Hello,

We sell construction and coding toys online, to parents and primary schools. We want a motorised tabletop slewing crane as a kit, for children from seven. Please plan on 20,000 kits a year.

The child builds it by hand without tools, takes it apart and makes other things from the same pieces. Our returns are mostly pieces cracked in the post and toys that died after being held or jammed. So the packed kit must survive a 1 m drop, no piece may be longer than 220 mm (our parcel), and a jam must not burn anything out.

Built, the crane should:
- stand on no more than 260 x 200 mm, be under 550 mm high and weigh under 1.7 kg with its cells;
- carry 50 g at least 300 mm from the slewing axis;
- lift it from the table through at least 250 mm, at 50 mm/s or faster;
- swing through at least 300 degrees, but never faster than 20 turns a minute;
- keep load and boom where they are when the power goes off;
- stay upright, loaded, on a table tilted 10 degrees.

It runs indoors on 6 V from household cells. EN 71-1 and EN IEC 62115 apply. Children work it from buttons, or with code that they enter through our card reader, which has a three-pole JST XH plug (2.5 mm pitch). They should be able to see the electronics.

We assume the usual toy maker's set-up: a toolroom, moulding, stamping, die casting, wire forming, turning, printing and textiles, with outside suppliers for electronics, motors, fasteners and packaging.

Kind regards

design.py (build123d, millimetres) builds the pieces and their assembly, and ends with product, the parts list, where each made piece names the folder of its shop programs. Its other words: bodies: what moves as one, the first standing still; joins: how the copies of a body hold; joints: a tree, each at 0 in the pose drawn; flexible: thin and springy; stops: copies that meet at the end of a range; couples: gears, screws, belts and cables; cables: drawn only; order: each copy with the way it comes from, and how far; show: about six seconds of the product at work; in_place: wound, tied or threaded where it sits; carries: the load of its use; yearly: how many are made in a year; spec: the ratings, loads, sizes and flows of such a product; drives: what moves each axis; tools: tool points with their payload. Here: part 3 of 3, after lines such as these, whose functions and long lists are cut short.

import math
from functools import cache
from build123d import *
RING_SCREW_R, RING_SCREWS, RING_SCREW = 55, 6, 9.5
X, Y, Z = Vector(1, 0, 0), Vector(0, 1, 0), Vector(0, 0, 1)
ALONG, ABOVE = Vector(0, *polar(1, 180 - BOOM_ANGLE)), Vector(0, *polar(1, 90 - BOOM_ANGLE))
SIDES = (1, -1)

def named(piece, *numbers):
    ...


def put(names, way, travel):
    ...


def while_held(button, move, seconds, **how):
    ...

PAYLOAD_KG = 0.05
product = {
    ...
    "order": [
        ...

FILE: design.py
        {"group": "controller", "steps": [
            {"put": ["Cell holder-1"]}, put(named("Door insert", 1, 2), -Y, 12), put("Cell terminal-2", -Y, 25), *(put(f"@contact {n}", -Y, 25) for n in (1, 2, 3, 4)), put("@electronics", Y, 10), put("Controller tray-1", -Y, 22),
            put("Controller cover-1", Y, 15), put(named("Case screw", 1, 2, 3, 4), -Y, 30), put(named("Cell", 1, 2, 3, 4), -Y, 20), put("@door", -Y, 14)]},
        {"group": "deck", "steps": [
            {"put": ["Plate 3x11-3"]}, *(put(f"{piece}-{n}", X * s, 8) for n, s in zip((1, 2), SIDES) for piece in ("Strip 11", "Plate 5x11")), put("@gearmotor 1", -Z, 8)]},
        {"group": "slewing ring", "steps": [
            {"put": ["Slew race-1"]}, put("Sun gear-1", Z, 16), put(named("Idler gear", 1, 2), Z, 16), put("Slew hub-1", Z, 18), put("Slew retainer-1", -Z, 12),
            put(named("Retainer screw", *range(1, RING_SCREWS + 1)), -Z, 12)]},
        {"group": "table", "steps": [{"put": ["Plate 5x11-3"]}, put("Strip 11-3", -Y, 8), put("Plate 3x11-4", -Y, 8)]},
        {"group": "drum", "steps": [{"put": ["Long shaft-2"]}, put("Large gear-1", X, 30), put("Spool-1", -X, 80), put("Grey bush-1", -X, 40), put("Grey bush-2", -X, 35), {"put": ["Cord coil-1"], "in_place": "wound"}]},
        {"group": "winch", "steps": [
            {"put": ["Plate 5x5-1"]}, put("@gearmotor 2", X, 8), put("Long shaft-3", X, 100), put("Yellow bush-3", X, 12), put("Small gear-1", -X, 42), put("@drum", -X, 40), put("Plate 5x5-2", -X, 25)]},
        {"group": "hook", "steps": [{"put": ["Angle 90-1"]}, put("Strip 5-2", Y, 8), {"put": ["Cord knot-1"], "in_place": "tied"}]},
        {"put": named("Plate 3x11", 1, 2)}, put(named("Beam 1x5", 1, 2, 3, 4), Z, 8), put("@deck", Z, 8),
        put("Long shaft-1", Z, 62), put("Yellow bush-2", -Z, 12), put("@slewing ring", Z, 46), put("@table", Z, 25), put("Yellow bush-1", Z, 10),
        put(named("Beam 1x5", 5, 6, 7), Z, 8), put(named("Angle 135", 1, 2), Z, 8), put("Strip 5-1", -ABOVE, 8), put("@winch", Z, 80), put("Plate 5x5-3", Y, 8), put("@controller", Y, 8),
        put(named("Strip 11", 4, 5), ABOVE, 8), put(named("Beam 1x11", 1, 2), -ABOVE, 8), put(named("Splice", 1, 2), X, 6), put(named("Splice", 3, 4, 7, 8), -X, 6),
        put("Beam 1x11-4", X, 6), put("Long shaft-4", X, 90), put("Spool-2", X, 70), put("Beam 1x11-3", X, 30), put(named("Splice", 5, 6), X, 6),
        put(named("Strip 11", 6, 7), ABOVE, 8), put("Beam 1x5-8", ABOVE, 8), put("Grey bush-3", X, 16), put("Grey bush-4", -X, 16),
        put("@hook", -Z, 10), put("@switch 1", Y, 10), put("@switch 2", Y, 10), put([*named("Motor plug", 1, 2), *named("Input plug", 1, 2)], Y, 10),
    ],
    "show": [
        *while_held("hoist button", {"hoist": 640, "pulley": 640}, 2.2, steady=True), *while_held("hoist button", {"hoist": 0, "pulley": 0}, 2.2, steady=True),
        *while_held("hand button", {"slew": -120}, 2), *while_held("hoist button", {"hoist": 290, "pulley": 290}, 1, steady=True),
    ],
    "carries": [{"on": ["Angle 90-1"], "newtons": PAYLOAD_KG * 9.81}],
    "spec": {"grams": 1300, "volts": 6},
}
